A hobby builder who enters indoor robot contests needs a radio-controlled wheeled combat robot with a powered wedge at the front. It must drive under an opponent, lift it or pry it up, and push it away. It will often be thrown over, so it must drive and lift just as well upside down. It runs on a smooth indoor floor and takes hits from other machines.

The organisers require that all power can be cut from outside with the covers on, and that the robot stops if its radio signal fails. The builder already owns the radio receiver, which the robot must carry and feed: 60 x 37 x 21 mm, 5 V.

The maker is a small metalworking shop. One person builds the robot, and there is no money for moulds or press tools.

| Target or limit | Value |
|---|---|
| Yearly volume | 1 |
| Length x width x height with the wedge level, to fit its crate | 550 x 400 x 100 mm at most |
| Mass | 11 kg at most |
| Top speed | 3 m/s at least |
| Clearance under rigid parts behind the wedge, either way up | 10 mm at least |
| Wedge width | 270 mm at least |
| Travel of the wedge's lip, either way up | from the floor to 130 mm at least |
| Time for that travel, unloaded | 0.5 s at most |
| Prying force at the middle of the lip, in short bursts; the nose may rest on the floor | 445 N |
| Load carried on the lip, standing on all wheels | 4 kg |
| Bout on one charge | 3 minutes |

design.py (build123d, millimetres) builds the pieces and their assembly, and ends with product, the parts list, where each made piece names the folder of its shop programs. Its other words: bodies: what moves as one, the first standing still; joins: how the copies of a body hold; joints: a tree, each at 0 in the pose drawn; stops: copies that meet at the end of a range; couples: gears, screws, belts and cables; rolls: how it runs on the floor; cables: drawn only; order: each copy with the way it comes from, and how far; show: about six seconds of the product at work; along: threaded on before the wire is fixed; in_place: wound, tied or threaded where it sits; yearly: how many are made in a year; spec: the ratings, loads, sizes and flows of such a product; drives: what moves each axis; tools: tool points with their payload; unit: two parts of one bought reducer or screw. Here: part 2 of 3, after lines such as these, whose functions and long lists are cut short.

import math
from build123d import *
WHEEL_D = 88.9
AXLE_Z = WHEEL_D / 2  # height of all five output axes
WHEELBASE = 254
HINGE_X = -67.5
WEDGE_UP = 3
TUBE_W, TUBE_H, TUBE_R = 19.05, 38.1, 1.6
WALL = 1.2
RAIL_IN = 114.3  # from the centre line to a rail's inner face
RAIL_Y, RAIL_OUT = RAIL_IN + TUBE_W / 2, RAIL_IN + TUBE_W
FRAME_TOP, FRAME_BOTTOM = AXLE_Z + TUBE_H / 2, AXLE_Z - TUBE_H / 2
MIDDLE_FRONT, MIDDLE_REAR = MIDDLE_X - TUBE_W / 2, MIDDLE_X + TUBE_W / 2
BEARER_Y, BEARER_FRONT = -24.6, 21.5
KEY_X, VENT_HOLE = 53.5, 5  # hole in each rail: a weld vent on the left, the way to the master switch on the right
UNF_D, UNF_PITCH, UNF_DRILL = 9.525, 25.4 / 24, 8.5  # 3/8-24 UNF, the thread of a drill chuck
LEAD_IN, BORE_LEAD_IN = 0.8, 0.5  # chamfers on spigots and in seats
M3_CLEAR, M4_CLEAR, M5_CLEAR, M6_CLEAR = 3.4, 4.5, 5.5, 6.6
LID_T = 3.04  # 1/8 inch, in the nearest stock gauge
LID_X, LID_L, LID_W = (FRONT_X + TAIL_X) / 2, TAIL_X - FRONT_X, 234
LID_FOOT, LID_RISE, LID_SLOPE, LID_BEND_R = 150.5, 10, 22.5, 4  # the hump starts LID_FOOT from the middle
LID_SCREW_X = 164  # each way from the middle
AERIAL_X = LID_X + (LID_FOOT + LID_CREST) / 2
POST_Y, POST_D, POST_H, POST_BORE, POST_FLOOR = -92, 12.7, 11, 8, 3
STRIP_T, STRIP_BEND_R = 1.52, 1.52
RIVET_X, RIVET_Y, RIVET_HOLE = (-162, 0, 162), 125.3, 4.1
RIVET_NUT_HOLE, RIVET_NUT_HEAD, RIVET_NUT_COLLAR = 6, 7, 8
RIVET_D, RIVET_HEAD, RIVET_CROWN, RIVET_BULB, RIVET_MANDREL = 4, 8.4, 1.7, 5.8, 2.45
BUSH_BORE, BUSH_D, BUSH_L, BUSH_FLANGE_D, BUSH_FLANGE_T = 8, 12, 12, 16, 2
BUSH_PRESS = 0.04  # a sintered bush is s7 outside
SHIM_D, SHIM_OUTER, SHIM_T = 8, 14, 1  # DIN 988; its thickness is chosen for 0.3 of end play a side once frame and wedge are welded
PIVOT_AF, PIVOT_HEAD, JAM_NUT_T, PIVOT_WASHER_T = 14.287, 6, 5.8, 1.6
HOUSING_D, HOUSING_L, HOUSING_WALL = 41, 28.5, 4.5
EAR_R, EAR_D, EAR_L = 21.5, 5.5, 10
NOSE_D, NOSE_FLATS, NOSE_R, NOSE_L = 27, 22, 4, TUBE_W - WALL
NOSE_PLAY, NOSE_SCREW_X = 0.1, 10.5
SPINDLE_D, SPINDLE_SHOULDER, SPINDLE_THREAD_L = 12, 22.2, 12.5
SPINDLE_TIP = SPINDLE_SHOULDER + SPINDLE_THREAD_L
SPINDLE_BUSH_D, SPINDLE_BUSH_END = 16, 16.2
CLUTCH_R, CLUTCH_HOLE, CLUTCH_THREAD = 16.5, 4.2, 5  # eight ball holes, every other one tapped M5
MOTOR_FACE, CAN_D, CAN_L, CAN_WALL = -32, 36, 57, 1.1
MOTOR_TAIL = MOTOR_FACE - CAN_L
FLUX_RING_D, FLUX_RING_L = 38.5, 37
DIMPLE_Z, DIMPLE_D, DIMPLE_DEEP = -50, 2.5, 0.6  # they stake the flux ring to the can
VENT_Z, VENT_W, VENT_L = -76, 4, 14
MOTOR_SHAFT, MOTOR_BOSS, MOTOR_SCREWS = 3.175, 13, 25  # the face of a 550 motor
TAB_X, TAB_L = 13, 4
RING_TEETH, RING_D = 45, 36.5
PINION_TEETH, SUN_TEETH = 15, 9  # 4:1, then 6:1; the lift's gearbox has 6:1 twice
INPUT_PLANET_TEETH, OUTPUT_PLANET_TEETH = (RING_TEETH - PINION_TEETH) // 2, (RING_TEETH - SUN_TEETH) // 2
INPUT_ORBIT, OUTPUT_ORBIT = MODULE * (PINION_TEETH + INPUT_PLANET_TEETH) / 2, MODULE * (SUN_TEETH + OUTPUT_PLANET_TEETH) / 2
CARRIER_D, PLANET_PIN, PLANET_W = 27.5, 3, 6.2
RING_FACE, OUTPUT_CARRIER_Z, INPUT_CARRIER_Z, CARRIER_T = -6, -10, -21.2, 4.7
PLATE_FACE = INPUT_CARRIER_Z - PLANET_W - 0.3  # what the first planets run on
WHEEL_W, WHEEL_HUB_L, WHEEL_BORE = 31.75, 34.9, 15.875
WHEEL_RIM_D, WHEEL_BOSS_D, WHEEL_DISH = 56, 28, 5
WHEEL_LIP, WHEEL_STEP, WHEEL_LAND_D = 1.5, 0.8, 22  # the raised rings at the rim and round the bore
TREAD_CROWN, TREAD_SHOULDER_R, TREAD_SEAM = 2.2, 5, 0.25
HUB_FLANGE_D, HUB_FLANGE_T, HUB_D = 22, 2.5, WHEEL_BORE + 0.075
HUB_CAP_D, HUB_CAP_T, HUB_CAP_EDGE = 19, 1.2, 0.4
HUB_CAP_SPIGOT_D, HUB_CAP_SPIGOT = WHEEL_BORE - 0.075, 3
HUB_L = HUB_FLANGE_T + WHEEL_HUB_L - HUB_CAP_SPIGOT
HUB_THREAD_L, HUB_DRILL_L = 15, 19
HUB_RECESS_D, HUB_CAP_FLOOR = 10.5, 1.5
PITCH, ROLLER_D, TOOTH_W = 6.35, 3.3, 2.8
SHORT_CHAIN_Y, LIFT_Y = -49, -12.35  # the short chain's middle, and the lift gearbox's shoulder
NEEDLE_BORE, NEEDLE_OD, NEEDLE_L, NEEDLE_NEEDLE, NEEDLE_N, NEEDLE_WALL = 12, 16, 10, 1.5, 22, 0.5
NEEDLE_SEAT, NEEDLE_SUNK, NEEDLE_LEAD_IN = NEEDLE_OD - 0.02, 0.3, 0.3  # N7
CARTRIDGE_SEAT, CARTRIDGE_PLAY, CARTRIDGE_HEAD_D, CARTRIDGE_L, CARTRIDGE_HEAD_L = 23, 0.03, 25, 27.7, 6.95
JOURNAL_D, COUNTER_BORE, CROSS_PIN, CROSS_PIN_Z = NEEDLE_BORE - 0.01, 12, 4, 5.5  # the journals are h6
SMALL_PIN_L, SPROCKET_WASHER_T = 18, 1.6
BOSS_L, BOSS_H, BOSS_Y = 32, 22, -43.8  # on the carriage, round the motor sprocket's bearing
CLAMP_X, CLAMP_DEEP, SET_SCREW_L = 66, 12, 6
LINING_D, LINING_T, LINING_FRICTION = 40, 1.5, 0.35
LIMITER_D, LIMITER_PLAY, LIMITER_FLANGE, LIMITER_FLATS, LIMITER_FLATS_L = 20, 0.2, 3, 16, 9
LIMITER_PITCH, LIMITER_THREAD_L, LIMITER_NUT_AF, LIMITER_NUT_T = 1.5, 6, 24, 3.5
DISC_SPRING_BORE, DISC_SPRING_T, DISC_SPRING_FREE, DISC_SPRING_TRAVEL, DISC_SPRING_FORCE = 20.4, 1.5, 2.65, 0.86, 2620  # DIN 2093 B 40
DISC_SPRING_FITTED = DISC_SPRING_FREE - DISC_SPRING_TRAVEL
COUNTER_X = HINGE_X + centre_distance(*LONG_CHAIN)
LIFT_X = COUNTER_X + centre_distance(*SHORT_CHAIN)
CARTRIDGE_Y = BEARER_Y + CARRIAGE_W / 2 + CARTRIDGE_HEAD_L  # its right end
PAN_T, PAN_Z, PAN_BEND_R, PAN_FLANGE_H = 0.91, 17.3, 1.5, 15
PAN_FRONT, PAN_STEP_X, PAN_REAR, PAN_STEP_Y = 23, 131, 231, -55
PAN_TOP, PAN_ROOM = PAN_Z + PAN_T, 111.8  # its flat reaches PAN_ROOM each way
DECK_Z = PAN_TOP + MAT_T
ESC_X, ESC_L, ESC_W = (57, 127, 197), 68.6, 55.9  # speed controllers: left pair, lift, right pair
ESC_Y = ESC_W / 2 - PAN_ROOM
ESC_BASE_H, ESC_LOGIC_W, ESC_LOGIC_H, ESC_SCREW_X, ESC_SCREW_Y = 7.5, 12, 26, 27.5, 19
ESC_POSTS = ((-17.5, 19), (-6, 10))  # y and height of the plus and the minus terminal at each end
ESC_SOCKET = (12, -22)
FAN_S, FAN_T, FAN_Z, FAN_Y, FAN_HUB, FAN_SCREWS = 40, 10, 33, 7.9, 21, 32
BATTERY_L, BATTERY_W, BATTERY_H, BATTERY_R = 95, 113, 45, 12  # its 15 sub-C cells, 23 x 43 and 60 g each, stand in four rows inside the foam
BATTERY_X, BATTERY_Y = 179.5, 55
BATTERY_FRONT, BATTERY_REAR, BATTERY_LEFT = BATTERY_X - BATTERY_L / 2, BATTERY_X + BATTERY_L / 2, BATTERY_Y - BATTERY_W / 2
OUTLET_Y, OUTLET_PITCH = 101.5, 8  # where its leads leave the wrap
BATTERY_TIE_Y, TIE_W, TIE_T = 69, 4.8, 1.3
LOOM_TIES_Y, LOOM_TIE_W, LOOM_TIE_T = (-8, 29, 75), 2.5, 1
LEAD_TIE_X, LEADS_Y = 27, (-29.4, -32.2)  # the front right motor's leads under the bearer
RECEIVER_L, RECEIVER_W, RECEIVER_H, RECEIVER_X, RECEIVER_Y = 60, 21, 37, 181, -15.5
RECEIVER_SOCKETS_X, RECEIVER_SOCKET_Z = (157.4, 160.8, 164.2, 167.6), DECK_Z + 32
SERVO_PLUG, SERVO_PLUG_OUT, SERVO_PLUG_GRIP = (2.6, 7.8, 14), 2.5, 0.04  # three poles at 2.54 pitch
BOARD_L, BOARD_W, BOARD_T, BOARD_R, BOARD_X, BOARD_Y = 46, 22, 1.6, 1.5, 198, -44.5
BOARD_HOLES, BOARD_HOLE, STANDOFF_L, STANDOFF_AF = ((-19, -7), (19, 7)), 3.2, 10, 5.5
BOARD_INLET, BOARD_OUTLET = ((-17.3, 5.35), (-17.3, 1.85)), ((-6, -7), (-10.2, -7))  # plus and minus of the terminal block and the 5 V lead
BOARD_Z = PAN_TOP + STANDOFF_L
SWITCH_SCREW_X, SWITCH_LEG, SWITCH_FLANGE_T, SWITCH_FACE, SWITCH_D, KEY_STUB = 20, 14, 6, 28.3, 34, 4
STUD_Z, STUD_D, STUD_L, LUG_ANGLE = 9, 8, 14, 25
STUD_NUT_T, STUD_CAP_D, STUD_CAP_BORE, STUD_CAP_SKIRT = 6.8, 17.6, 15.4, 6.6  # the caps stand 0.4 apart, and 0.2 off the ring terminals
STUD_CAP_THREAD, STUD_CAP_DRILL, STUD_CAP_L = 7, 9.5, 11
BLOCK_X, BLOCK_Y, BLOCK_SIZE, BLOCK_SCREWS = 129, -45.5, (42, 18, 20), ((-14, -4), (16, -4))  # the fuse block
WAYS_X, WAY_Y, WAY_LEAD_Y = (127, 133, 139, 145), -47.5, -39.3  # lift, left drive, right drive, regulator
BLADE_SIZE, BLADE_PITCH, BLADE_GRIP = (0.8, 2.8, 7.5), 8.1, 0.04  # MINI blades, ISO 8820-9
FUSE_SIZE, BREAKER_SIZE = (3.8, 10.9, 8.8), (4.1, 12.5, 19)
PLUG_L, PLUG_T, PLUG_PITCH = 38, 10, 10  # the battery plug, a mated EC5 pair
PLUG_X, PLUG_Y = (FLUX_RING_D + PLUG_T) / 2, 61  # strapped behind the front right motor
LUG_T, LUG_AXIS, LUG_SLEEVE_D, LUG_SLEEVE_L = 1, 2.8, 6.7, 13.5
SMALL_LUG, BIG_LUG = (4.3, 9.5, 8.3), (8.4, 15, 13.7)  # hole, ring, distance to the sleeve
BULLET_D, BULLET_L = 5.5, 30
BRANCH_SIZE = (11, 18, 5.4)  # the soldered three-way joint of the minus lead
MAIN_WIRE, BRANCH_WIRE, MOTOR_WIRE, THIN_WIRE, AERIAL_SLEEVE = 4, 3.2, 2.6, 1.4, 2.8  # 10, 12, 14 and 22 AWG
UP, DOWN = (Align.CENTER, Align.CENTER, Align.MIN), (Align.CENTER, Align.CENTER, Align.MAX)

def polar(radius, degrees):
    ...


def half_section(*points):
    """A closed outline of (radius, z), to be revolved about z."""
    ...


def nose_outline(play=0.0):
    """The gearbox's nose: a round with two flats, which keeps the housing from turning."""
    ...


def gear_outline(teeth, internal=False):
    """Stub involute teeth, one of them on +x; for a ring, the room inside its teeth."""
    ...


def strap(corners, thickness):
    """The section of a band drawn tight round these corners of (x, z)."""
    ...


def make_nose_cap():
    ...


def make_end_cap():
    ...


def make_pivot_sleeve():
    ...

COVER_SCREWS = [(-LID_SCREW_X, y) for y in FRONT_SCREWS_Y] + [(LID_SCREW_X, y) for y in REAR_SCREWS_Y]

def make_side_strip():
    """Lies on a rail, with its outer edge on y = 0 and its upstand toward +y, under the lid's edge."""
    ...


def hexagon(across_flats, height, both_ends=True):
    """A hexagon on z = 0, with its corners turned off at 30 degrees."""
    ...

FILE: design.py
def make_wheel_hub():
    """Screws on a drill spindle (3/8-24 UNF) from z = 0, and is pressed into the wheel on a diamond knurl."""
    with BuildPart() as hub:
        Cylinder(HUB_FLANGE_D / 2, HUB_FLANGE_T, align=UP)
        Cylinder(HUB_D / 2, HUB_L, align=UP)
        chamfer(hub.edges().sort_by(Axis.Z)[-1], LEAD_IN)
        Hole(M5_CLEAR / 2)
        revolve(half_section((0, 0), (UNF_D / 2, 0), (UNF_D / 2, HUB_THREAD_L), (UNF_DRILL / 2, HUB_THREAD_L), (UNF_DRILL / 2, HUB_DRILL_L),
                             (0, HUB_DRILL_L + UNF_DRILL / 2 / math.tan(math.radians(59)))), Axis.Z, mode=Mode.SUBTRACT)
    return hub.part


def make_hub_cap():
    """On the hub's end at z = 0, under the wheel screw: its rim holds the wheel against the hub's flange."""
    with BuildPart() as cap:
        Cylinder(HUB_CAP_SPIGOT_D / 2, HUB_CAP_SPIGOT, align=UP)
        with Locations((0, 0, HUB_CAP_SPIGOT)):
            Cylinder(HUB_CAP_D / 2, HUB_CAP_T, align=UP)
        chamfer([cap.edges().sort_by(Axis.Z)[k] for k in (0, -1)], HUB_CAP_EDGE)
        with Locations((0, 0, HUB_CAP_SPIGOT + HUB_CAP_T)):
            CounterBoreHole(M5_CLEAR / 2, HUB_RECESS_D / 2, HUB_CAP_SPIGOT + HUB_CAP_T - HUB_CAP_FLOOR)
    return cap.part


def tread_anchor():
    """The dovetail round the wheel's centre that the tread is moulded over."""
    rim = WHEEL_RIM_D / 2
    return half_section((rim - 1, -7), (rim, -7), (rim + 5, -10), (rim + 5, 10), (rim, 7), (rim - 1, 7))


def make_wheel_centre():
    rim, boss, side = WHEEL_RIM_D / 2, WHEEL_BOSS_D / 2, WHEEL_W / 2
    dish, top, land, lip = side - WHEEL_DISH, WHEEL_HUB_L / 2, WHEEL_LAND_D / 2, rim - WHEEL_LIP
    face = [(WHEEL_BORE / 2, top), (land, top), (land, top - WHEEL_STEP), (boss - 0.5, top - WHEEL_STEP), (boss + 0.5, dish), (rim - 7, dish), (rim - 3.5, side - WHEEL_STEP),
            (lip, side - WHEEL_STEP), (lip, side), (rim, side)]
    with BuildPart() as centre:
        with BuildSketch(Plane.XZ) as section:
            Polygon(*[(r, -z) for r, z in face], *face[::-1], align=None)
            fillet([v for v in section.vertices() if land + 1 < v.X < lip - 1], 2)
        revolve(axis=Axis.Z)
        revolve(tread_anchor(), Axis.Z)
    return centre.part


def make_wheel_tread():
    rim, side, edge = WHEEL_RIM_D / 2, WHEEL_W / 2, WHEEL_D / 2 - TREAD_CROWN
    with BuildPart() as tread:
        with BuildSketch(Plane.XZ) as section:
            with BuildLine():
                Polyline((edge, side), (rim, side), (rim, -side), (edge, -side))
                ThreePointArc((edge, -side), (WHEEL_D / 2, 0), (edge, side))
            make_face()
            fillet(section.vertices().group_by(Axis.X)[-1], TREAD_SHOULDER_R)
            with Locations((WHEEL_D / 2, 0)):  # the mould's seam
                Circle(TREAD_SEAM, mode=Mode.SUBTRACT)
        revolve(axis=Axis.Z)
        revolve(tread_anchor(), Axis.Z, mode=Mode.SUBTRACT)
    return tread.part


# ---- The drill gearmotor, as bought

def ears():
    return PolarLocations(EAR_R, 3, 90)


def make_gear_housing():
    with BuildPart() as housing:
        Cylinder(HOUSING_D / 2, HOUSING_L, align=DOWN)
        fillet(housing.edges().sort_by(Axis.Z)[-1], 1)
        with BuildSketch(Plane.XY.offset(-HOUSING_L)):
            with ears():
                Circle(EAR_D / 2)
                Circle(1.25, mode=Mode.SUBTRACT)
        extrude(amount=EAR_L)
        extrude(nose_outline(), NOSE_L)
        chamfer(housing.faces().sort_by(Axis.Z)[-1].edges(), 0.5)
        with Locations((0, 0, -HOUSING_WALL)):
            Cylinder(RING_D / 2 + 0.05, HOUSING_L, align=DOWN, mode=Mode.SUBTRACT)
        with Locations((0, 0, -HOUSING_L)), ears():
            Cylinder(1.25, EAR_L - 1.5, align=UP, mode=Mode.SUBTRACT)
        Hole(SPINDLE_BUSH_D / 2)
        add(make_spindle_bush(), mode=Mode.SUBTRACT)
        for start, hole in ((0, CLUTCH_HOLE), (45, CLUTCH_THREAD)):
            with PolarLocations(CLUTCH_R, 4, start):
                Cylinder(hole / 2, HOUSING_WALL + 2, align=DOWN, mode=Mode.SUBTRACT)
        with Locations((0, 0, NOSE_L)), GridLocations(2 * NOSE_SCREW_X, 0, 2, 1):
            Cylinder(1.5, 12, align=DOWN, mode=Mode.SUBTRACT)
    return housing.part


def make_motor_plate():
    with BuildPart() as plate:
        with BuildSketch(Plane.XY.offset(MOTOR_FACE)):
            Circle(HOUSING_D / 2 + 0.8)
            with ears():
                Circle(EAR_D / 2)
                Circle(1.25, mode=Mode.SUBTRACT)
            Circle(MOTOR_BOSS / 2, mode=Mode.SUBTRACT)
        extrude(amount=-MOTOR_FACE - HOUSING_L)
        with BuildSketch(Plane.XY.offset(-HOUSING_L)):  # spigot
            Circle(RING_D / 2)
            Circle(MOTOR_BOSS / 2, mode=Mode.SUBTRACT)
        extrude(amount=HOUSING_L + PLATE_FACE)
        add(make_motor_screws(), mode=Mode.SUBTRACT)
    return plate.part


def make_motor_screws():
    """Two countersunk M3 screws, from inside the gearbox into the can."""
    with BuildPart() as screws:
        with Locations((0, 0, PLATE_FACE)), GridLocations(MOTOR_SCREWS, 0, 2, 1):
            Cone(1.5, 2.8, 1.3, align=DOWN)
            Cylinder(1.5, PLATE_FACE - MOTOR_FACE + 2, align=DOWN)
    return screws.part


def make_case_screws():
    with BuildPart() as screws:
        with Locations((0, 0, MOTOR_FACE)), ears():
            Cylinder(1.25, 11, align=UP)
            Cylinder(2.1, 1.6, align=DOWN)
    return screws.part


def make_ring_gear():
    with BuildPart() as ring:
        with BuildSketch(Plane.XY.offset(RING_FACE)):
            Circle(RING_D / 2)
            add(gear_outline(RING_TEETH, internal=True), mode=Mode.SUBTRACT)
        extrude(amount=PLATE_FACE - RING_FACE)
        with Locations((0, 0, RING_FACE)), PolarLocations(RING_D / 2 - 1, 8, 22.5):  # clutch ridges, between which the set screws sit
            Box(1.2, 4, -RING_FACE - HOUSING_WALL, align=UP)
    return ring.part


def make_spindle_bush():
    with BuildPart() as bush:
        with BuildSketch(Plane.XY.offset(OUTPUT_CARRIER_Z + CARRIER_T + 0.1)):
            Circle(SPINDLE_BUSH_D / 2)
            Circle(SPINDLE_D / 2 + 0.025, mode=Mode.SUBTRACT)
        extrude(amount=SPINDLE_BUSH_END - OUTPUT_CARRIER_Z - CARRIER_T - 0.1)
        with BuildSketch():  # the collar that the housing is moulded over
            Circle(SPINDLE_BUSH_D / 2 + 1)
            Circle(SPINDLE_BUSH_D / 2 - 1, mode=Mode.SUBTRACT)
        extrude(amount=3)
    return bush.part


def make_spindle():
    """With the second carrier, its pins and the C-ring."""
    with BuildPart() as spindle:
        with Locations((0, 0, OUTPUT_CARRIER_Z)):
            Cylinder(CARRIER_D / 2, CARRIER_T, align=UP)
            Cylinder(SPINDLE_D / 2, SPINDLE_SHOULDER - OUTPUT_CARRIER_Z, align=UP)
            Cylinder(UNF_D / 2, SPINDLE_TIP - OUTPUT_CARRIER_Z, align=UP)
            with PolarLocations(OUTPUT_ORBIT, 3):
                Cylinder(PLANET_PIN / 2, PLANET_W, align=DOWN)
            Cylinder(1.55, 4, align=UP, mode=Mode.SUBTRACT)  # the first carrier's pilot runs here
        chamfer(spindle.edges().sort_by(Axis.Z)[-1], 0.6)
        with Locations((0, 0, SPINDLE_BUSH_END + 0.1)):
            Cylinder(SPINDLE_BUSH_D / 2 - 0.5, 1, align=UP)
        with Locations((0, 0, SPINDLE_TIP)):
            Cylinder(2.5, SPINDLE_THREAD_L, align=DOWN, mode=Mode.SUBTRACT)
    return spindle.part


def first_stage_carrier(orbit):
    """With the second stage's sun."""
    with BuildPart() as carrier:
        with Locations((0, 0, INPUT_CARRIER_Z)):
            Cylinder(CARRIER_D / 2, CARRIER_T, align=UP)
            Cylinder(1.5, OUTPUT_CARRIER_Z - INPUT_CARRIER_Z + 3.5, align=UP)
            with PolarLocations(orbit, 3):
                Cylinder(PLANET_PIN / 2, PLANET_W, align=DOWN)
        with BuildSketch(Plane.XY.offset(INPUT_CARRIER_Z)):
            add(gear_outline(SUN_TEETH), rotation=180 / SUN_TEETH)
        extrude(amount=OUTPUT_CARRIER_Z - INPUT_CARRIER_Z - 0.1)
    return carrier.part


def make_first_carrier():
    return first_stage_carrier(INPUT_ORBIT)


def make_lift_carrier():
    return first_stage_carrier(OUTPUT_ORBIT)


def planet(teeth):
    with BuildPart() as gear:
        extrude(gear_outline(teeth), -PLANET_W)
        Hole(PLANET_PIN / 2 + 0.025)
    return gear.part


def make_input_planet():
    return planet(INPUT_PLANET_TEETH)


def make_output_planet():
    return planet(OUTPUT_PLANET_TEETH)


def make_lift_planet():
    return planet(OUTPUT_PLANET_TEETH)


def make_motor_can():
    """With its flux ring, magnets, front bearing and vents."""
    outside, inside, bore, boss = CAN_D / 2, CAN_D / 2 - CAN_WALL, MOTOR_SHAFT / 2 + 0.025, MOTOR_BOSS / 2
    with BuildPart() as can:
        revolve(half_section((bore, MOTOR_FACE + 3), (boss, MOTOR_FACE + 3), (boss, MOTOR_FACE), (outside - 1, MOTOR_FACE), (outside, MOTOR_FACE - 1), (outside, MOTOR_TAIL),
                             (inside, MOTOR_TAIL), (inside, MOTOR_FACE - 2), (bore, MOTOR_FACE - 2)), Axis.Z)
        with BuildSketch(Plane.XY.offset(MOTOR_FACE - 2.5)):
            Circle(FLUX_RING_D / 2)
            Circle(inside, mode=Mode.SUBTRACT)
        extrude(amount=-FLUX_RING_L)
        with BuildSketch(Plane.XY.offset(MOTOR_FACE - 6)):
            Circle(inside + 0.5)
            Circle(12.2, mode=Mode.SUBTRACT)
            Rectangle(CAN_D, 8, mode=Mode.SUBTRACT)
        extrude(amount=-32)
        with BuildSketch(Plane.XZ, Plane.YZ):
            with Locations((0, VENT_Z)):
                SlotOverall(VENT_L, VENT_W)
        extrude(amount=CAN_D, both=True, mode=Mode.SUBTRACT)
        with Locations(*[Location((0, side * FLUX_RING_D / 2, DIMPLE_Z), (-90 * side, 0, 0)) for side in (-1, 1)]):
            Cone(DIMPLE_D / 2 - DIMPLE_DEEP, DIMPLE_D / 2, DIMPLE_DEEP, align=DOWN, mode=Mode.SUBTRACT)
        add(make_motor_screws(), mode=Mode.SUBTRACT)
    return can.part


def make_brush_cap():
    """With the rear bearing and the brush arms."""
    with BuildPart() as cap:
        with Locations((0, 0, MOTOR_TAIL)):
            Cylinder(CAN_D / 2 - CAN_WALL, 3, align=UP)
            Cylinder(5, TAB_L, align=DOWN)
            with GridLocations(2 * 7.6, 0, 2, 1):
                Box(6, 4, 9, align=UP)
        Hole(MOTOR_SHAFT / 2 + 0.025, 2 * -MOTOR_TAIL)
    return cap.part


def make_motor_tabs():
    with BuildPart() as tabs:
        with Locations((0, 0, MOTOR_TAIL)), GridLocations(2 * TAB_X, 0, 2, 1):
            Box(0.6, 4.8, TAB_L, align=DOWN)
    return tabs.part


def motor_armature(pinion_teeth, turn):
    """Shaft, pinion, wound stack and commutator."""
    shaft, front, rear = MOTOR_SHAFT / 2, MOTOR_FACE - 2.1, MOTOR_TAIL + 3.1
    with BuildPart() as rotor:
        revolve(half_section((0, MOTOR_TAIL - 3), (shaft, MOTOR_TAIL - 3), (shaft, rear), (4.5, rear), (4.5, rear + 10), (10, rear + 11), (11, rear + 16), (11.8, rear + 16),
                             (11.8, front - 5), (11, front - 5), (10, front - 1.5), (3, front - 1), (3, front), (shaft, front), (shaft, INPUT_CARRIER_Z - 0.2), (0, INPUT_CARRIER_Z - 0.2)), Axis.Z)
        with BuildSketch(Plane.XY.offset(INPUT_CARRIER_Z - 0.1)):
            add(gear_outline(pinion_teeth), rotation=turn)
        extrude(amount=-PLANET_W)
        with Locations((0, 0, front - 5)), PolarLocations(11.8, 3):
            Box(3, 2.5, front - 5 - rear - 16, align=DOWN, mode=Mode.SUBTRACT)
    return rotor.part


def make_motor_rotor():
    return motor_armature(PINION_TEETH, 0)


def make_lift_rotor():
    return motor_armature(SUN_TEETH, 180 / SUN_TEETH)


# ---- Electrics, as bought

def terminal_places():
    """On a speed controller: plus and minus at its front end, then at its rear end."""
    return [(side * ESC_SCREW_X, y, z) for side in (-1, 1) for y, z in ESC_POSTS]


def make_controller_case():
    with BuildPart() as case:
        with BuildSketch():
            RectangleRounded(ESC_L, ESC_W, 2)
        extrude(amount=ESC_BASE_H)
        with Locations((0, (ESC_LOGIC_W - ESC_W) / 2, 0)):
            Box(FAN_S, ESC_LOGIC_W, ESC_LOGIC_H, align=UP)
        for x, y, z in terminal_places():
            with Locations((x, y, 0)):
                Box(12, 11, z - 2, align=UP)
                with Locations((0, 0, z)):
                    Cylinder(2.2, 7, align=DOWN, mode=Mode.SUBTRACT)
        with Locations((0, FAN_Y, 0)), GridLocations(FAN_SCREWS, FAN_SCREWS, 2, 2):
            Cylinder(2.5, FAN_Z, align=UP)
        with Locations((0, ESC_SCREW_Y, 0)), GridLocations(2 * ESC_SCREW_X, 0, 2, 1):
            Hole(1.5)
        with Locations(Location((*ESC_SOCKET, ESC_LOGIC_H), (0, 0, 90))):
            add(servo_plug_shape(SERVO_PLUG_GRIP), mode=Mode.SUBTRACT)
    return case.part


def make_controller_terminals():
    with BuildPart() as terminals:
        with Locations(*terminal_places()):
            Box(10, 10, 2, align=DOWN)
            Cylinder(2.2, 6, align=DOWN)
            Cylinder(2, 6, align=DOWN, mode=Mode.SUBTRACT)
    return terminals.part


def make_controller_board():
    with BuildPart() as board:
        with BuildSketch(Plane.XY.offset(ESC_BASE_H)):
            with Locations((0, FAN_Y - 1)):
                Rectangle(FAN_S + 1, FAN_S + 1)
            with Locations((0, FAN_Y)), GridLocations(FAN_SCREWS, FAN_SCREWS, 2, 2):
                Circle(2.6, mode=Mode.SUBTRACT)
        extrude(amount=BOARD_T)
    return board.part


def make_controller_bridge():
    """Twelve power transistors round the capacitor, under the fan."""
    with BuildPart() as bridge:
        with Locations((0, FAN_Y, ESC_BASE_H + BOARD_T)):
            Cylinder(4, 18, align=UP)
            with PolarLocations(13.5, 12, 15):
                Box(9, 3.4, 13, align=UP)
                Box(9, 1.3, 20, align=UP)
    return bridge.part


def make_controller_fan():
    with BuildPart() as fan:
        with BuildSketch():
            RectangleRounded(FAN_S, FAN_S, 3.4)
            Circle(FAN_S / 2 - 1.3, mode=Mode.SUBTRACT)
        extrude(amount=FAN_T)
        with Locations((0, 0, 0.5)):
            Cylinder(FAN_HUB / 2, FAN_T - 0.5, align=UP)
        with Locations((0, 0, FAN_T)):
            with PolarLocations((FAN_HUB + FAN_S) / 4 - 1, 3, 90):  # struts
                Box(10.5, 2.5, 1.5, align=DOWN)
            with GridLocations(FAN_SCREWS, FAN_SCREWS, 2, 2):
                Hole(2, 2)
        with Locations((0, 0, 4.2)), PolarLocations(13.8, 7):  # blades
            Box(8, 9, 0.8, rotation=(35, 0, 0))
    return fan.part


def make_battery():
    with BuildPart() as battery:
        with BuildSketch():
            RectangleRounded(BATTERY_L, BATTERY_W, BATTERY_R)
        extrude(amount=BATTERY_H)
        fillet(battery.faces().sort_by(Axis.Z)[-1].edges(), 3)
        with Locations((BATTERY_R + 3 - BATTERY_L / 2, OUTLET_Y - BATTERY_Y, BATTERY_H - 3)):  # where the leads leave the wrap
            Box(10, 2 * OUTLET_PITCH - 2, 7.5, align=UP)
    return battery.part


def make_battery_plug():
    """A mated pair of two-pole housings along y, keyed by the square corners of one pole."""
    with BuildPart() as plug:
        with BuildSketch(Plane.XZ):
            SlotCenterToCenter(PLUG_PITCH, PLUG_T, rotation=90)
            with Locations((0, -PLUG_PITCH / 2)):
                RectangleRounded(PLUG_T, PLUG_T, 1)
        extrude(amount=PLUG_L / 2, both=True)
    return plug.part


def make_receiver():
    with BuildPart() as receiver:
        Box(RECEIVER_L, RECEIVER_W, RECEIVER_H, align=UP)
        fillet(receiver.edges().filter_by(Axis.X), 1.5)
        with Locations(*[Location((x - RECEIVER_X, -RECEIVER_W / 2, RECEIVER_SOCKET_Z - DECK_Z), (90, 0, 0)) for x in RECEIVER_SOCKETS_X]):
            add(servo_plug_shape(SERVO_PLUG_GRIP), mode=Mode.SUBTRACT)
    return receiver.part


def servo_plug_shape(tight=0.0):
    """The socket's mouth is z = 0; two bevelled edges key it."""
    with BuildPart() as plug:
        with Locations((0, 0, SERVO_PLUG_OUT)):
            Box(SERVO_PLUG[0] - tight, SERVO_PLUG[1] - tight, SERVO_PLUG[2], align=DOWN)
        chamfer(plug.edges().filter_by(Axis.Z).group_by(Axis.X)[0], 0.6)
    return plug.part


def make_servo_plug():
    return servo_plug_shape()


def make_regulator_board():
    with BuildPart() as board:
        with BuildSketch():
            RectangleRounded(BOARD_L, BOARD_W, BOARD_R)
            with Locations(*BOARD_HOLES):
                Circle(BOARD_HOLE / 2, mode=Mode.SUBTRACT)
        extrude(amount=BOARD_T)
    return board.part


STUDS = [Location((0, side * STUD_Z, SWITCH_FACE), (0, 0, side * LUG_ANGLE)) for side in (1, -1)]


def make_master_switch():
    """Stands on two legs on z = 0."""
    with BuildPart() as switch:
        with BuildSketch(Plane.XY.offset(SWITCH_LEG)):
            SlotCenterToCenter(2 * SWITCH_SCREW_X, 12)
            Ellipse(SWITCH_SCREW_X + 2, SWITCH_D / 2 + 1)
        extrude(amount=SWITCH_FLANGE_T)
        with Locations((0, 0, SWITCH_FACE - 1)):
            Cylinder(SWITCH_D / 2, SWITCH_FACE - 1 - SWITCH_LEG - 1, align=DOWN)
            Cylinder(11, SWITCH_FACE - 2, align=DOWN)
        with GridLocations(2 * SWITCH_SCREW_X, 0, 2, 1):
            Cylinder(5, SWITCH_LEG, align=UP)
            Cylinder(2, 10, align=UP, mode=Mode.SUBTRACT)
        with Locations(*STUDS):
            add(make_switch_stud(), mode=Mode.SUBTRACT)
        revolve(half_section((0, 0), (6.05, 0), (6.05, 7.9), (7.6, 7.9), (7.6, 10.1), (0, 10.1)), Axis.Z, mode=Mode.SUBTRACT)
    return switch.part


def make_switch_stud():
    """With the contact block that is moulded into the switch."""
    with BuildPart() as stud:
        Cylinder(7, 1, align=DOWN)
        Cylinder(STUD_D / 2, STUD_L, align=UP)
        Cylinder(STUD_D / 2, 4, align=DOWN)
        with Locations((0, 0, -4)):
            Box(9, 9, 3, align=DOWN)
    return stud.part


def make_stud_cap():
    """Insulates a switch stud: screwed down on its nut at z = 0, with a skirt round the nut. The heat-shrink on the ring terminal's neck and the silicone round its rim are not drawn."""
    with BuildPart() as cap:
        Cylinder(STUD_CAP_D / 2, STUD_CAP_L, align=UP)
        chamfer(cap.edges().sort_by(Axis.Z)[-1], LEAD_IN)
        Cylinder(STUD_CAP_D / 2, STUD_CAP_SKIRT, align=DOWN)
        Cylinder(STUD_CAP_BORE / 2, STUD_CAP_SKIRT, align=DOWN, mode=Mode.SUBTRACT)
        Cylinder(STUD_D / 2, STUD_CAP_THREAD, align=UP, mode=Mode.SUBTRACT)
        Cylinder((STUD_D - 1.25) / 2, STUD_CAP_DRILL, align=UP, mode=Mode.SUBTRACT)
    return cap.part


def make_switch_key():
    """A stub in the rail, turned by a 4 mm hexagon key."""
    with BuildPart() as key:
        revolve(half_section((0, -KEY_STUB), (6, -KEY_STUB), (6, 8), (7.5, 8), (7.5, 10), (0, 10)), Axis.Z)
        with BuildSketch(Plane.XY.offset(-KEY_STUB)):
            RegularPolygon(2.05, 6, major_radius=False)
        extrude(amount=6, mode=Mode.SUBTRACT)
        with Locations((0, 0, -KEY_STUB)):  # lead-in
            Cone(3.2, 2, 1.2, align=UP, mode=Mode.SUBTRACT)
    return key.part


def blades(tight=0.0):
    """The two blades of a MINI fuse, below z = 0."""
    with BuildPart() as pair:
        with GridLocations(0, BLADE_PITCH, 1, 2):
            Box(BLADE_SIZE[0] - tight, BLADE_SIZE[1] - tight, BLADE_SIZE[2], align=DOWN)
    return pair.part


def make_fuse_block():
    with BuildPart() as block:
        with BuildSketch():
            RectangleRounded(*BLOCK_SIZE[:2], 2)
        extrude(amount=BLOCK_SIZE[2])
        with Locations(*[(x - BLOCK_X, WAY_Y - BLOCK_Y, BLOCK_SIZE[2]) for x in WAYS_X]):
            add(blades(BLADE_GRIP), mode=Mode.SUBTRACT)
        with Locations(*BLOCK_SCREWS):
            Cylinder(1.5, 9, align=UP, mode=Mode.SUBTRACT)
    return block.part


def blade_fuse(size):
    with BuildPart() as fuse:
        Box(*size, align=UP)
        chamfer(fuse.faces().sort_by(Axis.Z)[-1].edges(), 0.5)
        add(blades())
    return fuse.part


def make_fuse():
    return blade_fuse(FUSE_SIZE)


def make_drive_breaker():
    return blade_fuse(BREAKER_SIZE)


def make_lift_breaker():
    return blade_fuse(BREAKER_SIZE)


def lug(hole, ring, reach):
    with BuildPart() as terminal:
        with BuildSketch():
            Circle(ring / 2)
            Rectangle(reach - 0.2, 4.8, align=(Align.MIN, Align.CENTER))
            Circle(hole / 2, mode=Mode.SUBTRACT)
        extrude(amount=LUG_T)
        with BuildSketch(Plane.YZ.offset(reach - 0.8)):
            with Locations((0, LUG_AXIS)):
                Circle(LUG_AXIS)
                Circle(LUG_AXIS - LUG_T, mode=Mode.SUBTRACT)
        extrude(amount=6.2)
    return terminal.part


def lug_sleeve(reach):
    with BuildPart() as sleeve:
        with BuildSketch(Plane.YZ.offset(reach)):
            with Locations((0, LUG_AXIS)):
                Circle(LUG_SLEEVE_D / 2)
                Circle(LUG_AXIS + 0.03, mode=Mode.SUBTRACT)
        extrude(amount=LUG_SLEEVE_L)
    return sleeve.part


def make_controller_lug():
    return lug(*SMALL_LUG)


def make_controller_lug_sleeve():
    return lug_sleeve(SMALL_LUG[2])


def make_switch_lug():
    return lug(*BIG_LUG)


def make_switch_lug_sleeve():
    return lug_sleeve(BIG_LUG[2])


def make_bullet_connector():
    """A plug and its socket, mated."""
    end, sleeve, barrel = BULLET_L / 2, BULLET_D / 2, BULLET_D / 2 - 0.4
    with BuildPart() as connector:
        revolve(half_section((0, -end), (barrel, -end), (barrel, 6 - end), (sleeve, 7 - end), (sleeve, end - 9), (barrel - 0.3, end - 9), (barrel - 0.3, end - 6), (barrel, end - 5), (barrel, end), (0, end)), Axis.Z)
    return connector.part


def make_branch_joint():
    with BuildPart() as joint:
        with BuildSketch(Plane.XZ):
            SlotOverall(BRANCH_SIZE[0], BRANCH_SIZE[2])
        extrude(amount=BRANCH_SIZE[1] / 2, both=True)
    return joint.part


def make_battery_tie():
    top = DECK_Z + BATTERY_H
    corners = [(MIDDLE_FRONT, FRAME_BOTTOM), (PAN_STEP_X, PAN_Z), (PAN_REAR, PAN_Z), (PAN_REAR, PAN_TOP), (BATTERY_REAR, top), (BATTERY_FRONT + 2, top), (MIDDLE_FRONT, FRAME_TOP)]
    with BuildPart() as tie:
        extrude(strap(corners, TIE_T), TIE_W / 2, both=True)
        with Locations((BATTERY_REAR + 3.8, 0, top - 2.5)):  # ratchet head
            Box(5.6, 7.9, 8)
    return tie.part


def make_receiver_tie():
    half, top, under = RECEIVER_L / 2, RECEIVER_H, PAN_Z - DECK_Z
    with BuildPart() as tie:
        extrude(strap([(-half, under), (half, under), (half, top), (-half, top)], TIE_T), TIE_W / 2, both=True)
        with Locations((half - 4, 0, top)):
            Box(8, 7.9, 5.6, align=UP)
    return tie.part

def make_plug_tie():
    """Round a motor, whose axis is y, and the battery plug behind it."""
    can, back, half = FLUX_RING_D / 2, PLUG_X + PLUG_T / 2, (PLUG_PITCH + PLUG_T) / 2
    leaves = math.degrees(math.atan2(half, back) + math.acos(can / math.hypot(half, back)))
    with BuildPart() as tie:
        with BuildSketch(Plane.XZ):
            Circle(can)
            inside = Polygon(polar(can, -leaves), (back, -half), (back, half), polar(can, leaves), align=None)
            offset(amount=TIE_T)
            Circle(can, mode=Mode.SUBTRACT)
            add(inside, mode=Mode.SUBTRACT)
        extrude(amount=TIE_W / 2, both=True)
        with Locations((back, 0, 0)):  # head, with its release
            Box(5.6, 7.9, 10, align=(Align.MIN, Align.CENTER, Align.CENTER))
    return tie.part


def tube_tie(start, end, bundle):
    """Round a frame tube, whose axis is y, and the leads that lie on it from x = start to end."""
    half, high = TUBE_W / 2, TUBE_H / 2
    with BuildPart() as tie:
        extrude(strap([(-half, -high), (half, -high), (half, high), (end, high + bundle), (start, high + bundle), (-half, high)], LOOM_TIE_T), LOOM_TIE_W / 2, both=True)
        with Locations((-half - 2, 0, high - 2.5)):
            Box(3.6, 4.6, 4.6)
    return tie.part


def make_loom_tie():
    return tube_tie(-9.4, 5.5, 6.1)


def make_lead_tie():
    """Keeps the front right motor's leads under the bearer, away from the chains."""
    return tube_tie(BEARER_Y - LEADS_Y[0] - 1, BEARER_Y - LEADS_Y[1] + 1, MOTOR_WIRE + 0.1)


# ---- Standard parts

def make_pivot_bush():
    with BuildPart() as bush:
        with Locations((0, 0, BUSH_FLANGE_T)):
            Cylinder((BUSH_D + BUSH_PRESS) / 2, BUSH_L, align=DOWN)
            Cylinder(BUSH_FLANGE_D / 2, BUSH_FLANGE_T, align=DOWN)
        Hole(BUSH_BORE / 2)
        rims = bush.edges().filter_by(GeomType.CIRCLE).group_by(Axis.Z)
        chamfer(rims[0] + rims[-1], 0.3)
    return bush.part


def make_shim_ring():
    with BuildPart() as ring:
        with BuildSketch():
            Circle(SHIM_OUTER / 2)
            Circle(SHIM_D / 2 + 0.03, mode=Mode.SUBTRACT)  # the hole runs a little over the shaft
        extrude(amount=SHIM_T)
    return ring.part


def make_needle_cup():
    with BuildPart() as cup:
        Cylinder(NEEDLE_OD / 2, NEEDLE_L)
        fillet(cup.edges().filter_by(GeomType.CIRCLE), 0.8 * NEEDLE_WALL)  # drawn and rolled over
        Cylinder(NEEDLE_OD / 2 - NEEDLE_WALL, NEEDLE_L - 2 * NEEDLE_WALL, mode=Mode.SUBTRACT)
        Cylinder(NEEDLE_BORE / 2 + 0.2 * NEEDLE_NEEDLE, NEEDLE_L, mode=Mode.SUBTRACT)  # the lips keep the cage in
    return Pos(0, 0, NEEDLE_L / 2) * cup.part


def make_needle_cage():
    middle, room = (NEEDLE_BORE + NEEDLE_NEEDLE) / 2, NEEDLE_L - 2 * NEEDLE_WALL
    with BuildPart() as needles:
        Cylinder(middle + 0.25 * NEEDLE_NEEDLE, room - 0.2)  # the cage
        Cylinder(middle - 0.2 * NEEDLE_NEEDLE, room, mode=Mode.SUBTRACT)
        with PolarLocations(middle, NEEDLE_N):
            Cylinder(NEEDLE_NEEDLE / 2 - 0.01, room - 0.4 * NEEDLE_NEEDLE - 0.6)
    return Pos(0, 0, NEEDLE_L / 2) * needles.part


def button_screw(d, length):
    head, height, key = {3: (5.7, 1.65, 2), 4: (7.6, 2.2, 2.5), 5: (9.5, 2.75, 3)}[d]
    with BuildPart() as screw:
        with BuildSketch(Plane.XZ):
            with BuildLine():
                Polyline((0.2 * head, height), (0, height), (0, -length), (0.38 * d, -length), (d / 2, 0.12 * d - length), (d / 2, 0), (head / 2, 0), (head / 2, 0.15 * height))
                RadiusArc((head / 2, 0.15 * height), (0.2 * head, height), -0.55 * head)
            make_face()
        revolve(axis=Axis.Z)
        with BuildSketch(Plane.XY.offset(height)):
            RegularPolygon(key / 2, 6, major_radius=False)
        extrude(amount=-0.7 * height, mode=Mode.SUBTRACT)
    return screw.part


def make_cover_screw():
    return button_screw(4, 16)


def make_nose_screw():
    with BuildPart() as screw:
        revolve(half_section((0, 0), (3.36, 0), (1.5, -1.86), (1.5, -11.7), (1.2, -12), (0, -12)), Axis.Z)
        with BuildSketch():
            RegularPolygon(1, 6, major_radius=False)
        extrude(amount=-1.1, mode=Mode.SUBTRACT)
    return screw.part


def make_board_screw():
    return button_screw(3, 5)


def make_controller_screw():
    return button_screw(3, 8)


def make_switch_screw():
    return button_screw(4, 10)


def make_terminal_screw():
    return button_screw(4, 6)


def make_wheel_screw():
    return button_screw(5, 30)


def make_clutch_screw():
    with BuildPart() as screw:
        Cylinder(2.5, SET_SCREW_L, align=DOWN)
        chamfer(screw.edges().sort_by(Axis.Z)[0], 0.6)
        with BuildSketch():
            RegularPolygon(1.25, 6, major_radius=False)
        extrude(amount=-2.3, mode=Mode.SUBTRACT)
    return screw.part


def make_set_screw():
    return make_clutch_screw()


def hexagon_bolt(d, length, across_flats, height):
    with BuildPart() as bolt:
        Cylinder(d / 2, length, align=DOWN)
        chamfer(bolt.edges().sort_by(Axis.Z)[0], 0.1 * d)
        add(hexagon(across_flats, height))
    return bolt.part


def make_jack_screw():
    """Turned from above with a spanner."""
    return hexagon_bolt(6, 20, 10, 4)


def make_clamp_bolt():
    return hexagon_bolt(5, 12, 8, 3.5)


def make_sprocket_screw():
    """Turned from above with a spanner."""
    return hexagon_bolt(5, 16, 8, 3.5)


def washer(bore, outside, thickness):
    with BuildPart() as ring:
        Cylinder(outside / 2, thickness, align=UP)
        Hole(bore / 2)
    return ring.part


def make_clamp_washer():
    return washer(5.3, 10, 1)


def make_sprocket_washer():
    return washer(5.3, 12.7, SPROCKET_WASHER_T)


def make_pivot_washer():
    return washer(9.9, 15.9, PIVOT_WASHER_T)


def make_limiter_lining():
    return washer(LIMITER_D + LIMITER_PLAY, LINING_D, LINING_T)


def make_disc_spring():
    """As fitted, DISC_SPRING_TRAVEL flatter than it is when free; it bears on a narrow land at each edge."""
    outside, bore, land = LINING_D / 2, DISC_SPRING_BORE / 2, 1.5
    with BuildPart() as spring:
        revolve(half_section((outside - land, 0), (outside, 0), (outside, DISC_SPRING_T), (bore + land, DISC_SPRING_FITTED), (bore, DISC_SPRING_FITTED), (bore, DISC_SPRING_FITTED - DISC_SPRING_T)), Axis.Z)
    return spring.part


def nut(across_flats, height, thread):
    with BuildPart() as body:
        add(hexagon(across_flats, height))
        Hole(thread / 2)
    return body.part


def make_jam_nut():
    return nut(PIVOT_AF, JAM_NUT_T, UNF_D)


def make_limiter_nut():
    return nut(LIMITER_NUT_AF, LIMITER_NUT_T, LIMITER_D)


def make_stud_nut():
    return nut(13, STUD_NUT_T, STUD_D)


def make_standoff():
    with BuildPart() as standoff:
        Cylinder(0.59 * STANDOFF_AF, STANDOFF_L, align=UP)
        chamfer(standoff.edges().filter_by(GeomType.CIRCLE), 0.08 * STANDOFF_AF)
        with BuildSketch():
            RegularPolygon(STANDOFF_AF / 2, 6, major_radius=False, rotation=30)
        extrude(amount=STANDOFF_L, mode=Mode.INTERSECT)
        Hole(1.5)
    return standoff.part


def make_rivet_nut():
    """As set: flush with the tube's face, its collar folded up behind the wall."""
    body, head, collar = RIVET_NUT_HOLE / 2, RIVET_NUT_HEAD / 2, RIVET_NUT_COLLAR / 2
    with BuildPart() as rivet_nut:
        revolve(half_section((2, -10), (body - 0.4, -10), (body, -9.6), (body, -WALL - 1.3), (collar, -WALL - 1.1), (collar, -WALL), (body, -WALL),
                             (body, body - head), (head, 0), (2.35, 0), (2.35, -4), (2, -4)), Axis.Z)
    return rivet_nut.part


def make_rivet():
    """A blind rivet as set, through a strip and a rail's wall, with its mandrel broken off in the head."""
    body, back = RIVET_D / 2, -STRIP_T - WALL
    with BuildPart() as rivet:
        with BuildSketch(Plane.XZ):
            with BuildLine():
                Polyline((RIVET_HEAD / 2, 0.6), (RIVET_HEAD / 2, 0), (body, 0), (body, back))
                ThreePointArc((body, back), (RIVET_BULB / 2, back - body), (body, back - RIVET_D))
                Polyline((body, back - RIVET_D), (0, back - RIVET_D), (0, 0.5), (RIVET_MANDREL / 2, 0.5), (RIVET_MANDREL / 2, RIVET_CROWN))
                RadiusArc((RIVET_MANDREL / 2, RIVET_CROWN), (RIVET_HEAD / 2, 0.6), 7)
            make_face()
        revolve(axis=Axis.Z)
    return rivet.part


def make_short_spring_pin():
    """As driven; it is 4.5 across when free."""
    with BuildPart() as pin:
        Cylinder(CROSS_PIN / 2, SMALL_PIN_L, align=DOWN)
        chamfer(pin.edges().filter_by(GeomType.CIRCLE), 0.75, 0.4)
        Hole(CROSS_PIN / 2 - 0.8)
        with Locations((0, -CROSS_PIN / 2, 0)):
            Box(0.48, CROSS_PIN, SMALL_PIN_L, align=DOWN, mode=Mode.SUBTRACT)
    return pin.part


# ---- Places

def across(x, y, side, z=AXLE_Z):
    """A place whose z points to the left (side -1) or to the right (+1), and whose y is up."""
    return Location((x, y, z), (90, 90 + 90 * side, 0))


WHEEL_UNITS = [across(x, side * RAIL_IN, side) for x in (0, WHEELBASE) for side in (-1, 1)]  # front left, front right, rear left, rear right
LIFT_UNIT = across(LIFT_X, LIFT_Y, -1)
UNITS = [*WHEEL_UNITS, LIFT_UNIT]
INPUT_PLANETS = [unit * Rot(0, 0, 120 * k) * Pos(OUTPUT_ORBIT if unit is LIFT_UNIT else INPUT_ORBIT, 0, INPUT_CARRIER_Z - 0.1) for unit in UNITS for k in range(3)]
OUTPUT_PLANETS = [unit * Rot(0, 0, 120 * k) * Pos(OUTPUT_ORBIT, 0, OUTPUT_CARRIER_Z - 0.1) for unit in UNITS for k in range(3)]
WHEELS = [unit * Pos(0, 0, SPINDLE_SHOULDER + HUB_FLANGE_T + WHEEL_HUB_L / 2) for unit in WHEEL_UNITS]
WEDGE = Location((HINGE_X, 0, AXLE_Z), (0, WEDGE_UP, 0))
LID, FLOOR = Pos(LID_X, 0, FRAME_TOP), Location((LID_X, 0, FRAME_BOTTOM), (180, 0, 0))
STRIPS = [cover * Rot(0, 0, turn) * Pos(0, -RAIL_OUT, 0) for cover in (LID, FLOOR) for turn in (0, 180)]
RIVETS = [strip * Pos(x, RAIL_OUT - RIVET_Y, STRIP_T) for strip in STRIPS for x in RIVET_X]
COVER_HOLES = [cover * Pos(x, y, 0) for cover in (LID, FLOOR) for x, y in COVER_SCREWS]
POST = LID * Pos(LID_SCREW_X, POST_Y, 0)
NEEDLE_BEARINGS = [across(COUNTER_X, CARTRIDGE_Y - CARTRIDGE_L + NEEDLE_SUNK, 1), across(COUNTER_X, CARTRIDGE_Y - NEEDLE_SUNK, -1), across(LIFT_X, BOSS_Y, 1)]
LIMITER = across(COUNTER_X, SHORT_CHAIN_Y, 1) * Rot(0, 0, 90)
PRESSURE_PLATE = LIMITER * Pos(0, 0, TOOTH_W / 2 + LINING_T)
BLOCK_TOP = PAN_TOP + BLOCK_SIZE[2]
WAYS = [Pos(x, WAY_Y, BLOCK_TOP) for x in WAYS_X]
CONTROLLERS = [Pos(x, ESC_Y, PAN_TOP) for x in ESC_X]
LUGS = [controller * Location(place, (0, 0, 90)) for controller in CONTROLLERS for place in terminal_places()]
SWITCH = across(KEY_X, RAIL_IN, -1)
SWITCH_LUGS = [SWITCH * place for place in STUDS]
BULLETS = [(106.5, 59, 67.2), (100, 59, 67.2), (272.8, -37, 57.5), (268.5, -37, 61.7)]  # lift motor's and right rear motor's plus and minus
BRANCH = (121, LOOM_TIES_Y[0], FRAME_TOP + BRANCH_SIZE[2] / 2)

# ---- Wiring

def wire(d, colour, *corners):
    """A lead along straight runs between these corners, each bent at a little over three diameters."""
    points = [Vector(*corner) for corner in corners]
    ways = [(b - a).normalized() for a, b in zip(points, points[1:])]
    through = [(points[0], ways[0])]
    for corner, before, after in zip(points[1:], ways, ways[1:]):
        reach = 3.05 * d * math.tan(math.radians(before.get_angle(after)) / 2)
        through += [(corner - before * reach, before), (corner + after * reach, after)]
    through.append((points[-1], ways[-1]))
    through = [b for a, b in zip([None, *through], through) if a is None or (b[0] - a[0]).length > 0.5]
    return {"d": d, "finish": f"{colour} plastic", "through": [["frame", [round(v, 2) for v in point], [round(v, 3) for v in way]] for point, way in through]}


def mouth(esc, end, pole, aside=0.0):
    """In the ring terminal of a controller (0 to 2), at its front or rear end (-1, 1), plus or minus (0, 1)."""
    return ESC_X[esc] + end * ESC_SCREW_X + aside, ESC_Y + ESC_POSTS[pole][0] + SMALL_LUG[2] + 5.4, LUG_Z[pole]


def riser(esc, end, pole, aside=0.0):
    """From a ring terminal to where its lead turns upward."""
    x, y, z = mouth(esc, end, pole, aside)
    return (x, y, z), (x, RISER_Y[pole], z)


def tab(unit, x):
    """On the motor tab that lies toward -x or +x."""
    ends = [tuple((UNITS[unit] * Pos(side * TAB_X, 0, MOTOR_TAIL - TAB_L)).position) for side in (-1, 1)]
    return sorted(ends)[x > 0]


def bullet(k, end):
    x, y, z = BULLETS[k]
    return x, y + end * BULLET_L / 2, z


def branch(end, aside=0.0):
    return BRANCH[0] + aside, BRANCH[1] + end * BRANCH_SIZE[1] / 2, BRANCH[2]


def plug(end, pole, reach=0.0):
    """On the line of a pole of the battery plug; plus is the lower one."""
    return PLUG_X, PLUG_Y + end * (PLUG_L / 2 + reach), AXLE_Z + (pole - 0.5) * PLUG_PITCH


def way(k, z):
    """From a way of the fuse block up to where its lead turns."""
    return (WAYS_X[k], WAY_LEAD_Y, BLOCK_TOP), (WAYS_X[k], WAY_LEAD_Y, z)


def supply_end(esc, pole, z, aside=0.0):
    """From a height down into a controller's supply terminal, which is the front one on all three."""
    return (ESC_X[esc] - ESC_SCREW_X + aside, RISER_Y[pole], z), *riser(esc, -1, pole, aside)[::-1]


def stud(k, reach):
    """On the line of a switch terminal's barrel."""
    return tuple((SWITCH_LUGS[k] * Pos(BIG_LUG[2] + reach, 0, LUG_AXIS)).position)


PLUS, MINUS, COLOURS = 0, 1, ("red", "black")
LUG_Z = [PAN_TOP + z + LUG_AXIS for _, z in ESC_POSTS]
RISER_Y, HIGH, LOW = (-69.5, -62), 68.7, 65.2  # over the fans the leads run in two layers, 3 or more under the lid
LANE_Y, LANE_Z, OVER_Z = (-109.3, -112.3), PAN_TOP + ESC_LOGIC_H + MOTOR_WIRE / 2 + 0.1, (56.3, 59.3)  # on the controllers, along the left rail
ON_PAN, UNDER_BEARER, ON_FLOOR = PAN_TOP + MOTOR_WIRE / 2 + 0.1, FRAME_BOTTOM - MOTOR_WIRE / 2 - 0.05, FRAME_BOTTOM - LID_RISE + MOTOR_WIRE / 2 + 0.1
MAIN_X, ON_FRAME, OVER_TIE, OVER_MAINS, UNDER_LIFT = 113.3, FRAME_TOP + MAIN_WIRE / 2 + 0.1, 67.5, 69.3, 18.7
OUTLET_X, POLE_Y = BATTERY_FRONT + BATTERY_R - 2, (OUTLET_Y + OUTLET_PITCH / 2, OUTLET_Y - OUTLET_PITCH / 2)
SIGNAL_Y, SIGNAL_Z = RECEIVER_Y - RECEIVER_W / 2 - SERVO_PLUG_OUT, PAN_TOP + ESC_LOGIC_H + SERVO_PLUG_OUT
BOARD_TOP = BOARD_Z + BOARD_T

SUPPLY = [
    # the battery's leads are long, so that the plug lifts out to be parted
    *[wire(MAIN_WIRE, COLOURS[pole], (OUTLET_X, POLE_Y[pole], 66.8), (115, POLE_Y[pole], 66.8), (PLUG_X, y, ON_FRAME), plug(1, pole, reach), plug(1, pole))
      for pole, (y, reach) in enumerate(((111.5, 10), (102.5, 5.5)))],
    wire(MAIN_WIRE, "red", plug(-1, PLUS), plug(-1, PLUS, 14), (52, 30, UNDER_LIFT), (104.8, 58, UNDER_LIFT), (104.8, stud(1, 26)[1], UNDER_LIFT), stud(1, 26), stud(1, 5.4)),
    wire(MAIN_WIRE, "red", stud(0, 5.4), stud(0, 21), (MAIN_X + 1, 86, OVER_TIE), (MAIN_X, 60, OVER_TIE), (MAIN_X, 35, ON_FRAME), (MAIN_X, BLOCK_Y, ON_FRAME), (MAIN_X, BLOCK_Y, BLOCK_TOP)),
    wire(MAIN_WIRE, "black", plug(-1, MINUS), plug(-1, MINUS, 21), (56, 23, UNDER_LIFT), (110, 53, UNDER_LIFT), (110, 92, UNDER_LIFT), (101.5, 94, 68), (BRANCH[0], 83.5, OVER_TIE),
         (BRANCH[0], 60, OVER_TIE), (BRANCH[0], 35, ON_FRAME), branch(1)),
    wire(BRANCH_WIRE, "red", *way(1, HIGH), (112, RISER_Y[PLUS], HIGH), *supply_end(0, PLUS, HIGH)),
    wire(BRANCH_WIRE, "red", *way(0, LOW), *supply_end(1, PLUS, LOW)),
    wire(BRANCH_WIRE, "red", *way(2, HIGH), *supply_end(2, PLUS, HIGH, -1)),
    wire(BRANCH_WIRE, "black", branch(-1, -3.3), (BRANCH[0] - 3.3, -39, HIGH), (98, RISER_Y[MINUS], HIGH), *supply_end(0, MINUS, HIGH)),
    wire(BRANCH_WIRE, "black", branch(-1), (BRANCH[0], -39, LOW), *supply_end(1, MINUS, LOW)),
    wire(BRANCH_WIRE, "black", branch(-1, 3.3), (BRANCH[0] + 3.3, -32, LOW + 1), (168.5, -34, LOW), *supply_end(2, MINUS, LOW, -1)),
]
MOTOR_LEADS = [
    # left pair, from the first controller; on every motor plus goes to the rear tab, so that a pair turns the same way
    wire(MOTOR_WIRE, "red", *riser(0, 1, PLUS, -1.4), (83.1, RISER_Y[PLUS], OVER_Z[PLUS]), (83.1, LANE_Y[PLUS], OVER_Z[PLUS]), (45, LANE_Y[PLUS], OVER_Z[PLUS]), (TAB_X, LANE_Y[PLUS], LOW),
         (TAB_X, -13, LOW), (TAB_X, -13, AXLE_Z), tab(0, 1)),
    wire(MOTOR_WIRE, "black", *riser(0, 1, MINUS, -1.4), (83.1, RISER_Y[MINUS], OVER_Z[MINUS]), (83.1, LANE_Y[MINUS], OVER_Z[MINUS]), (45, LANE_Y[MINUS], OVER_Z[MINUS]), (9.5, LANE_Y[MINUS], 66),
         (9.5, -62, 66), (-TAB_X, -13, 66), (-TAB_X, -13, AXLE_Z), tab(0, -1)),
    wire(MOTOR_WIRE, "red", *riser(0, 1, PLUS, 1.4), (85.9, RISER_Y[PLUS], OVER_Z[PLUS]), (85.9, LANE_Y[PLUS], OVER_Z[PLUS]), (108, LANE_Y[PLUS], LANE_Z), (212, LANE_Y[PLUS], LANE_Z),
         (229, LANE_Y[PLUS], 53), (229, -50, 53), (221, -30, 49), (221, -7, 49), (WHEELBASE + TAB_X, -7, AXLE_Z), tab(2, 1)),
    wire(MOTOR_WIRE, "black", *riser(0, 1, MINUS, 1.4), (85.9, RISER_Y[MINUS], OVER_Z[MINUS]), (85.9, LANE_Y[MINUS], OVER_Z[MINUS]), (108, LANE_Y[MINUS], LANE_Z), (212, LANE_Y[MINUS], LANE_Z),
         (232, LANE_Y[MINUS], 53), (232, -48, 53), (224.5, -28, 49), (224.5, -12, 47), (WHEELBASE - TAB_X, -12, AXLE_Z), tab(2, -1)),
    # lift, from the second
    wire(MOTOR_WIRE, "red", mouth(1, 1, PLUS), (154.5, -38, LUG_Z[PLUS]), (146, -24, LUG_Z[PLUS]), (144, -6, OVER_MAINS), (BULLETS[0][0], 24, OVER_MAINS), (BULLETS[0][0], 38, BULLETS[0][2]), bullet(0, -1)),
    wire(MOTOR_WIRE, "black", mouth(1, 1, MINUS), (154.5, -36, LUG_Z[MINUS]), (143, -24, LUG_Z[MINUS]), (140, -7, OVER_MAINS), (BULLETS[1][0], 24, OVER_MAINS), (BULLETS[1][0], 38, BULLETS[1][2]), bullet(1, -1)),
    wire(MOTOR_WIRE, "red", bullet(0, 1), (BULLETS[0][0], 77.5, BULLETS[0][2]), (103, 89, 57), (LIFT_X + TAB_X, 89, AXLE_Z), tab(4, 1)),
    wire(MOTOR_WIRE, "black", bullet(1, 1), (BULLETS[1][0], 77.5, BULLETS[1][2]), (96, 91.8, 55), (90, 91.8, AXLE_Z), (LIFT_X - TAB_X, 91.8, AXLE_Z), tab(4, -1)),
    # right pair, from the third
    wire(MOTOR_WIRE, "red", *riser(2, 1, PLUS, 1.4), (226, RISER_Y[PLUS], 67.5), (259, RISER_Y[PLUS], 67.5), (272.8, -62, 57.5), bullet(2, -1)),
    wire(MOTOR_WIRE, "black", *riser(2, 1, MINUS, 1.4), (226, RISER_Y[MINUS], 66), (256, RISER_Y[MINUS], 66), (268.5, -58, 61.7), bullet(3, -1)),
    wire(MOTOR_WIRE, "white", bullet(2, 1), (272.8, -8, 57.5), (WHEELBASE + TAB_X, 12, AXLE_Z), tab(3, 1)),
    wire(MOTOR_WIRE, "black", bullet(3, 1), (268.5, -12, 61.7), (WHEELBASE - TAB_X, 10, AXLE_Z), tab(3, -1)),
    wire(MOTOR_WIRE, "red", mouth(2, 1, PLUS, -1.4), (223.1, -54, LUG_Z[PLUS]), (227, -42, 32), (227, LEADS_Y[PLUS], ON_PAN), (145, LEADS_Y[PLUS], ON_PAN), (133, LEADS_Y[PLUS], UNDER_BEARER),
         (TAB_X, LEADS_Y[PLUS], UNDER_BEARER), (TAB_X, -9, ON_FLOOR), (TAB_X, 12, ON_FLOOR), (TAB_X, 12, AXLE_Z), tab(1, 1)),
    wire(MOTOR_WIRE, "black", mouth(2, 1, MINUS, -1.4), (223.1, -58, LUG_Z[MINUS]), (223.5, LEADS_Y[MINUS], ON_PAN), (145, LEADS_Y[MINUS], ON_PAN), (133, LEADS_Y[MINUS], UNDER_BEARER),
         (9.5, LEADS_Y[MINUS], UNDER_BEARER), (9.5, -9, ON_FLOOR), (9.5, 12, ON_FLOOR), (-TAB_X, 12, AXLE_Z), tab(1, -1)),
]
INLETS = [(BOARD_X + x, BOARD_Y + y, BOARD_TOP + 3) for x, y in BOARD_INLET]
SIGNAL_LEADS = [
    wire(THIN_WIRE, "red", *way(3, 46), (163, WAY_LEAD_Y, 46), (172, *INLETS[PLUS][1:]), INLETS[PLUS]),
    wire(THIN_WIRE, "black", mouth(2, -1, MINUS, 1.6), (171.1, -58, LUG_Z[MINUS]), (171.1, *INLETS[MINUS][1:]), INLETS[MINUS]),
    *[wire(THIN_WIRE, COLOURS[pole], (BOARD_X + x, BOARD_Y + y, BOARD_TOP), (BOARD_X + x, BOARD_Y + y, z), (RECEIVER_SOCKETS_X[3], BOARD_Y + y, z), (RECEIVER_SOCKETS_X[3], SIGNAL_Y, z))
      for pole, ((x, y), z) in enumerate(zip(BOARD_OUTLET, (RECEIVER_SOCKET_Z + 2.5, RECEIVER_SOCKET_Z)))],
    *[wire(THIN_WIRE, "white", (x, SIGNAL_Y, RECEIVER_SOCKET_Z), (x, y, z), (ESC_X[k] + ESC_SOCKET[0], y, z), (ESC_X[k] + ESC_SOCKET[0], ESC_Y + ESC_SOCKET[1], SIGNAL_Z))
      for k, (x, y, z) in enumerate(zip(RECEIVER_SOCKETS_X, (-104, -106, -106), (63, 54.5, 54.5)))],
    *[wire(THIN_WIRE, COLOURS[pole], (x + 8 + 2 * pole, ESC_Y + FAN_Y - FAN_S / 2, PAN_TOP + FAN_Z + 8), (x + 8 + 2 * pole, ESC_Y - 17 - 2 * pole, PAN_TOP + FAN_Z + 9), (x - 14, ESC_Y - 17 - 2 * pole, PAN_TOP + FAN_Z + 9),
           (x - 14, ESC_Y - 17 - 2 * pole, PAN_TOP + ESC_LOGIC_H)) for x in ESC_X for pole in (PLUS, MINUS)],
    # the aerial: in its sleeve through the lid and along the rear flange, then round the post and up in a loop; its free end is tucked into the post
    wire(AERIAL_SLEEVE, "red", (RECEIVER_X + RECEIVER_L / 2, -20.5, 54), (234, -20.5, 60), (236, 17, 64), (AERIAL_X - 1, 16, 62), (AERIAL_X + 2, -11, 76.5), (271, -60, 70), (274.5, -97, 68.3)),
    wire(THIN_WIRE, "white", (274.5, -97, 68.3), (275, -103, 68), (295.5, -101, 69), (294.5, -88, 76), (292, -90, 85.5), (283, -92, 85.5), (284.5, -92, LID.position.Z + LID_T + POST_H)),
]


if __name__ == "__main__":
    nose_cap, end_cap, pivot_sleeve, side_strip = make_nose_cap(), make_end_cap(), make_pivot_sleeve(), make_side_strip()
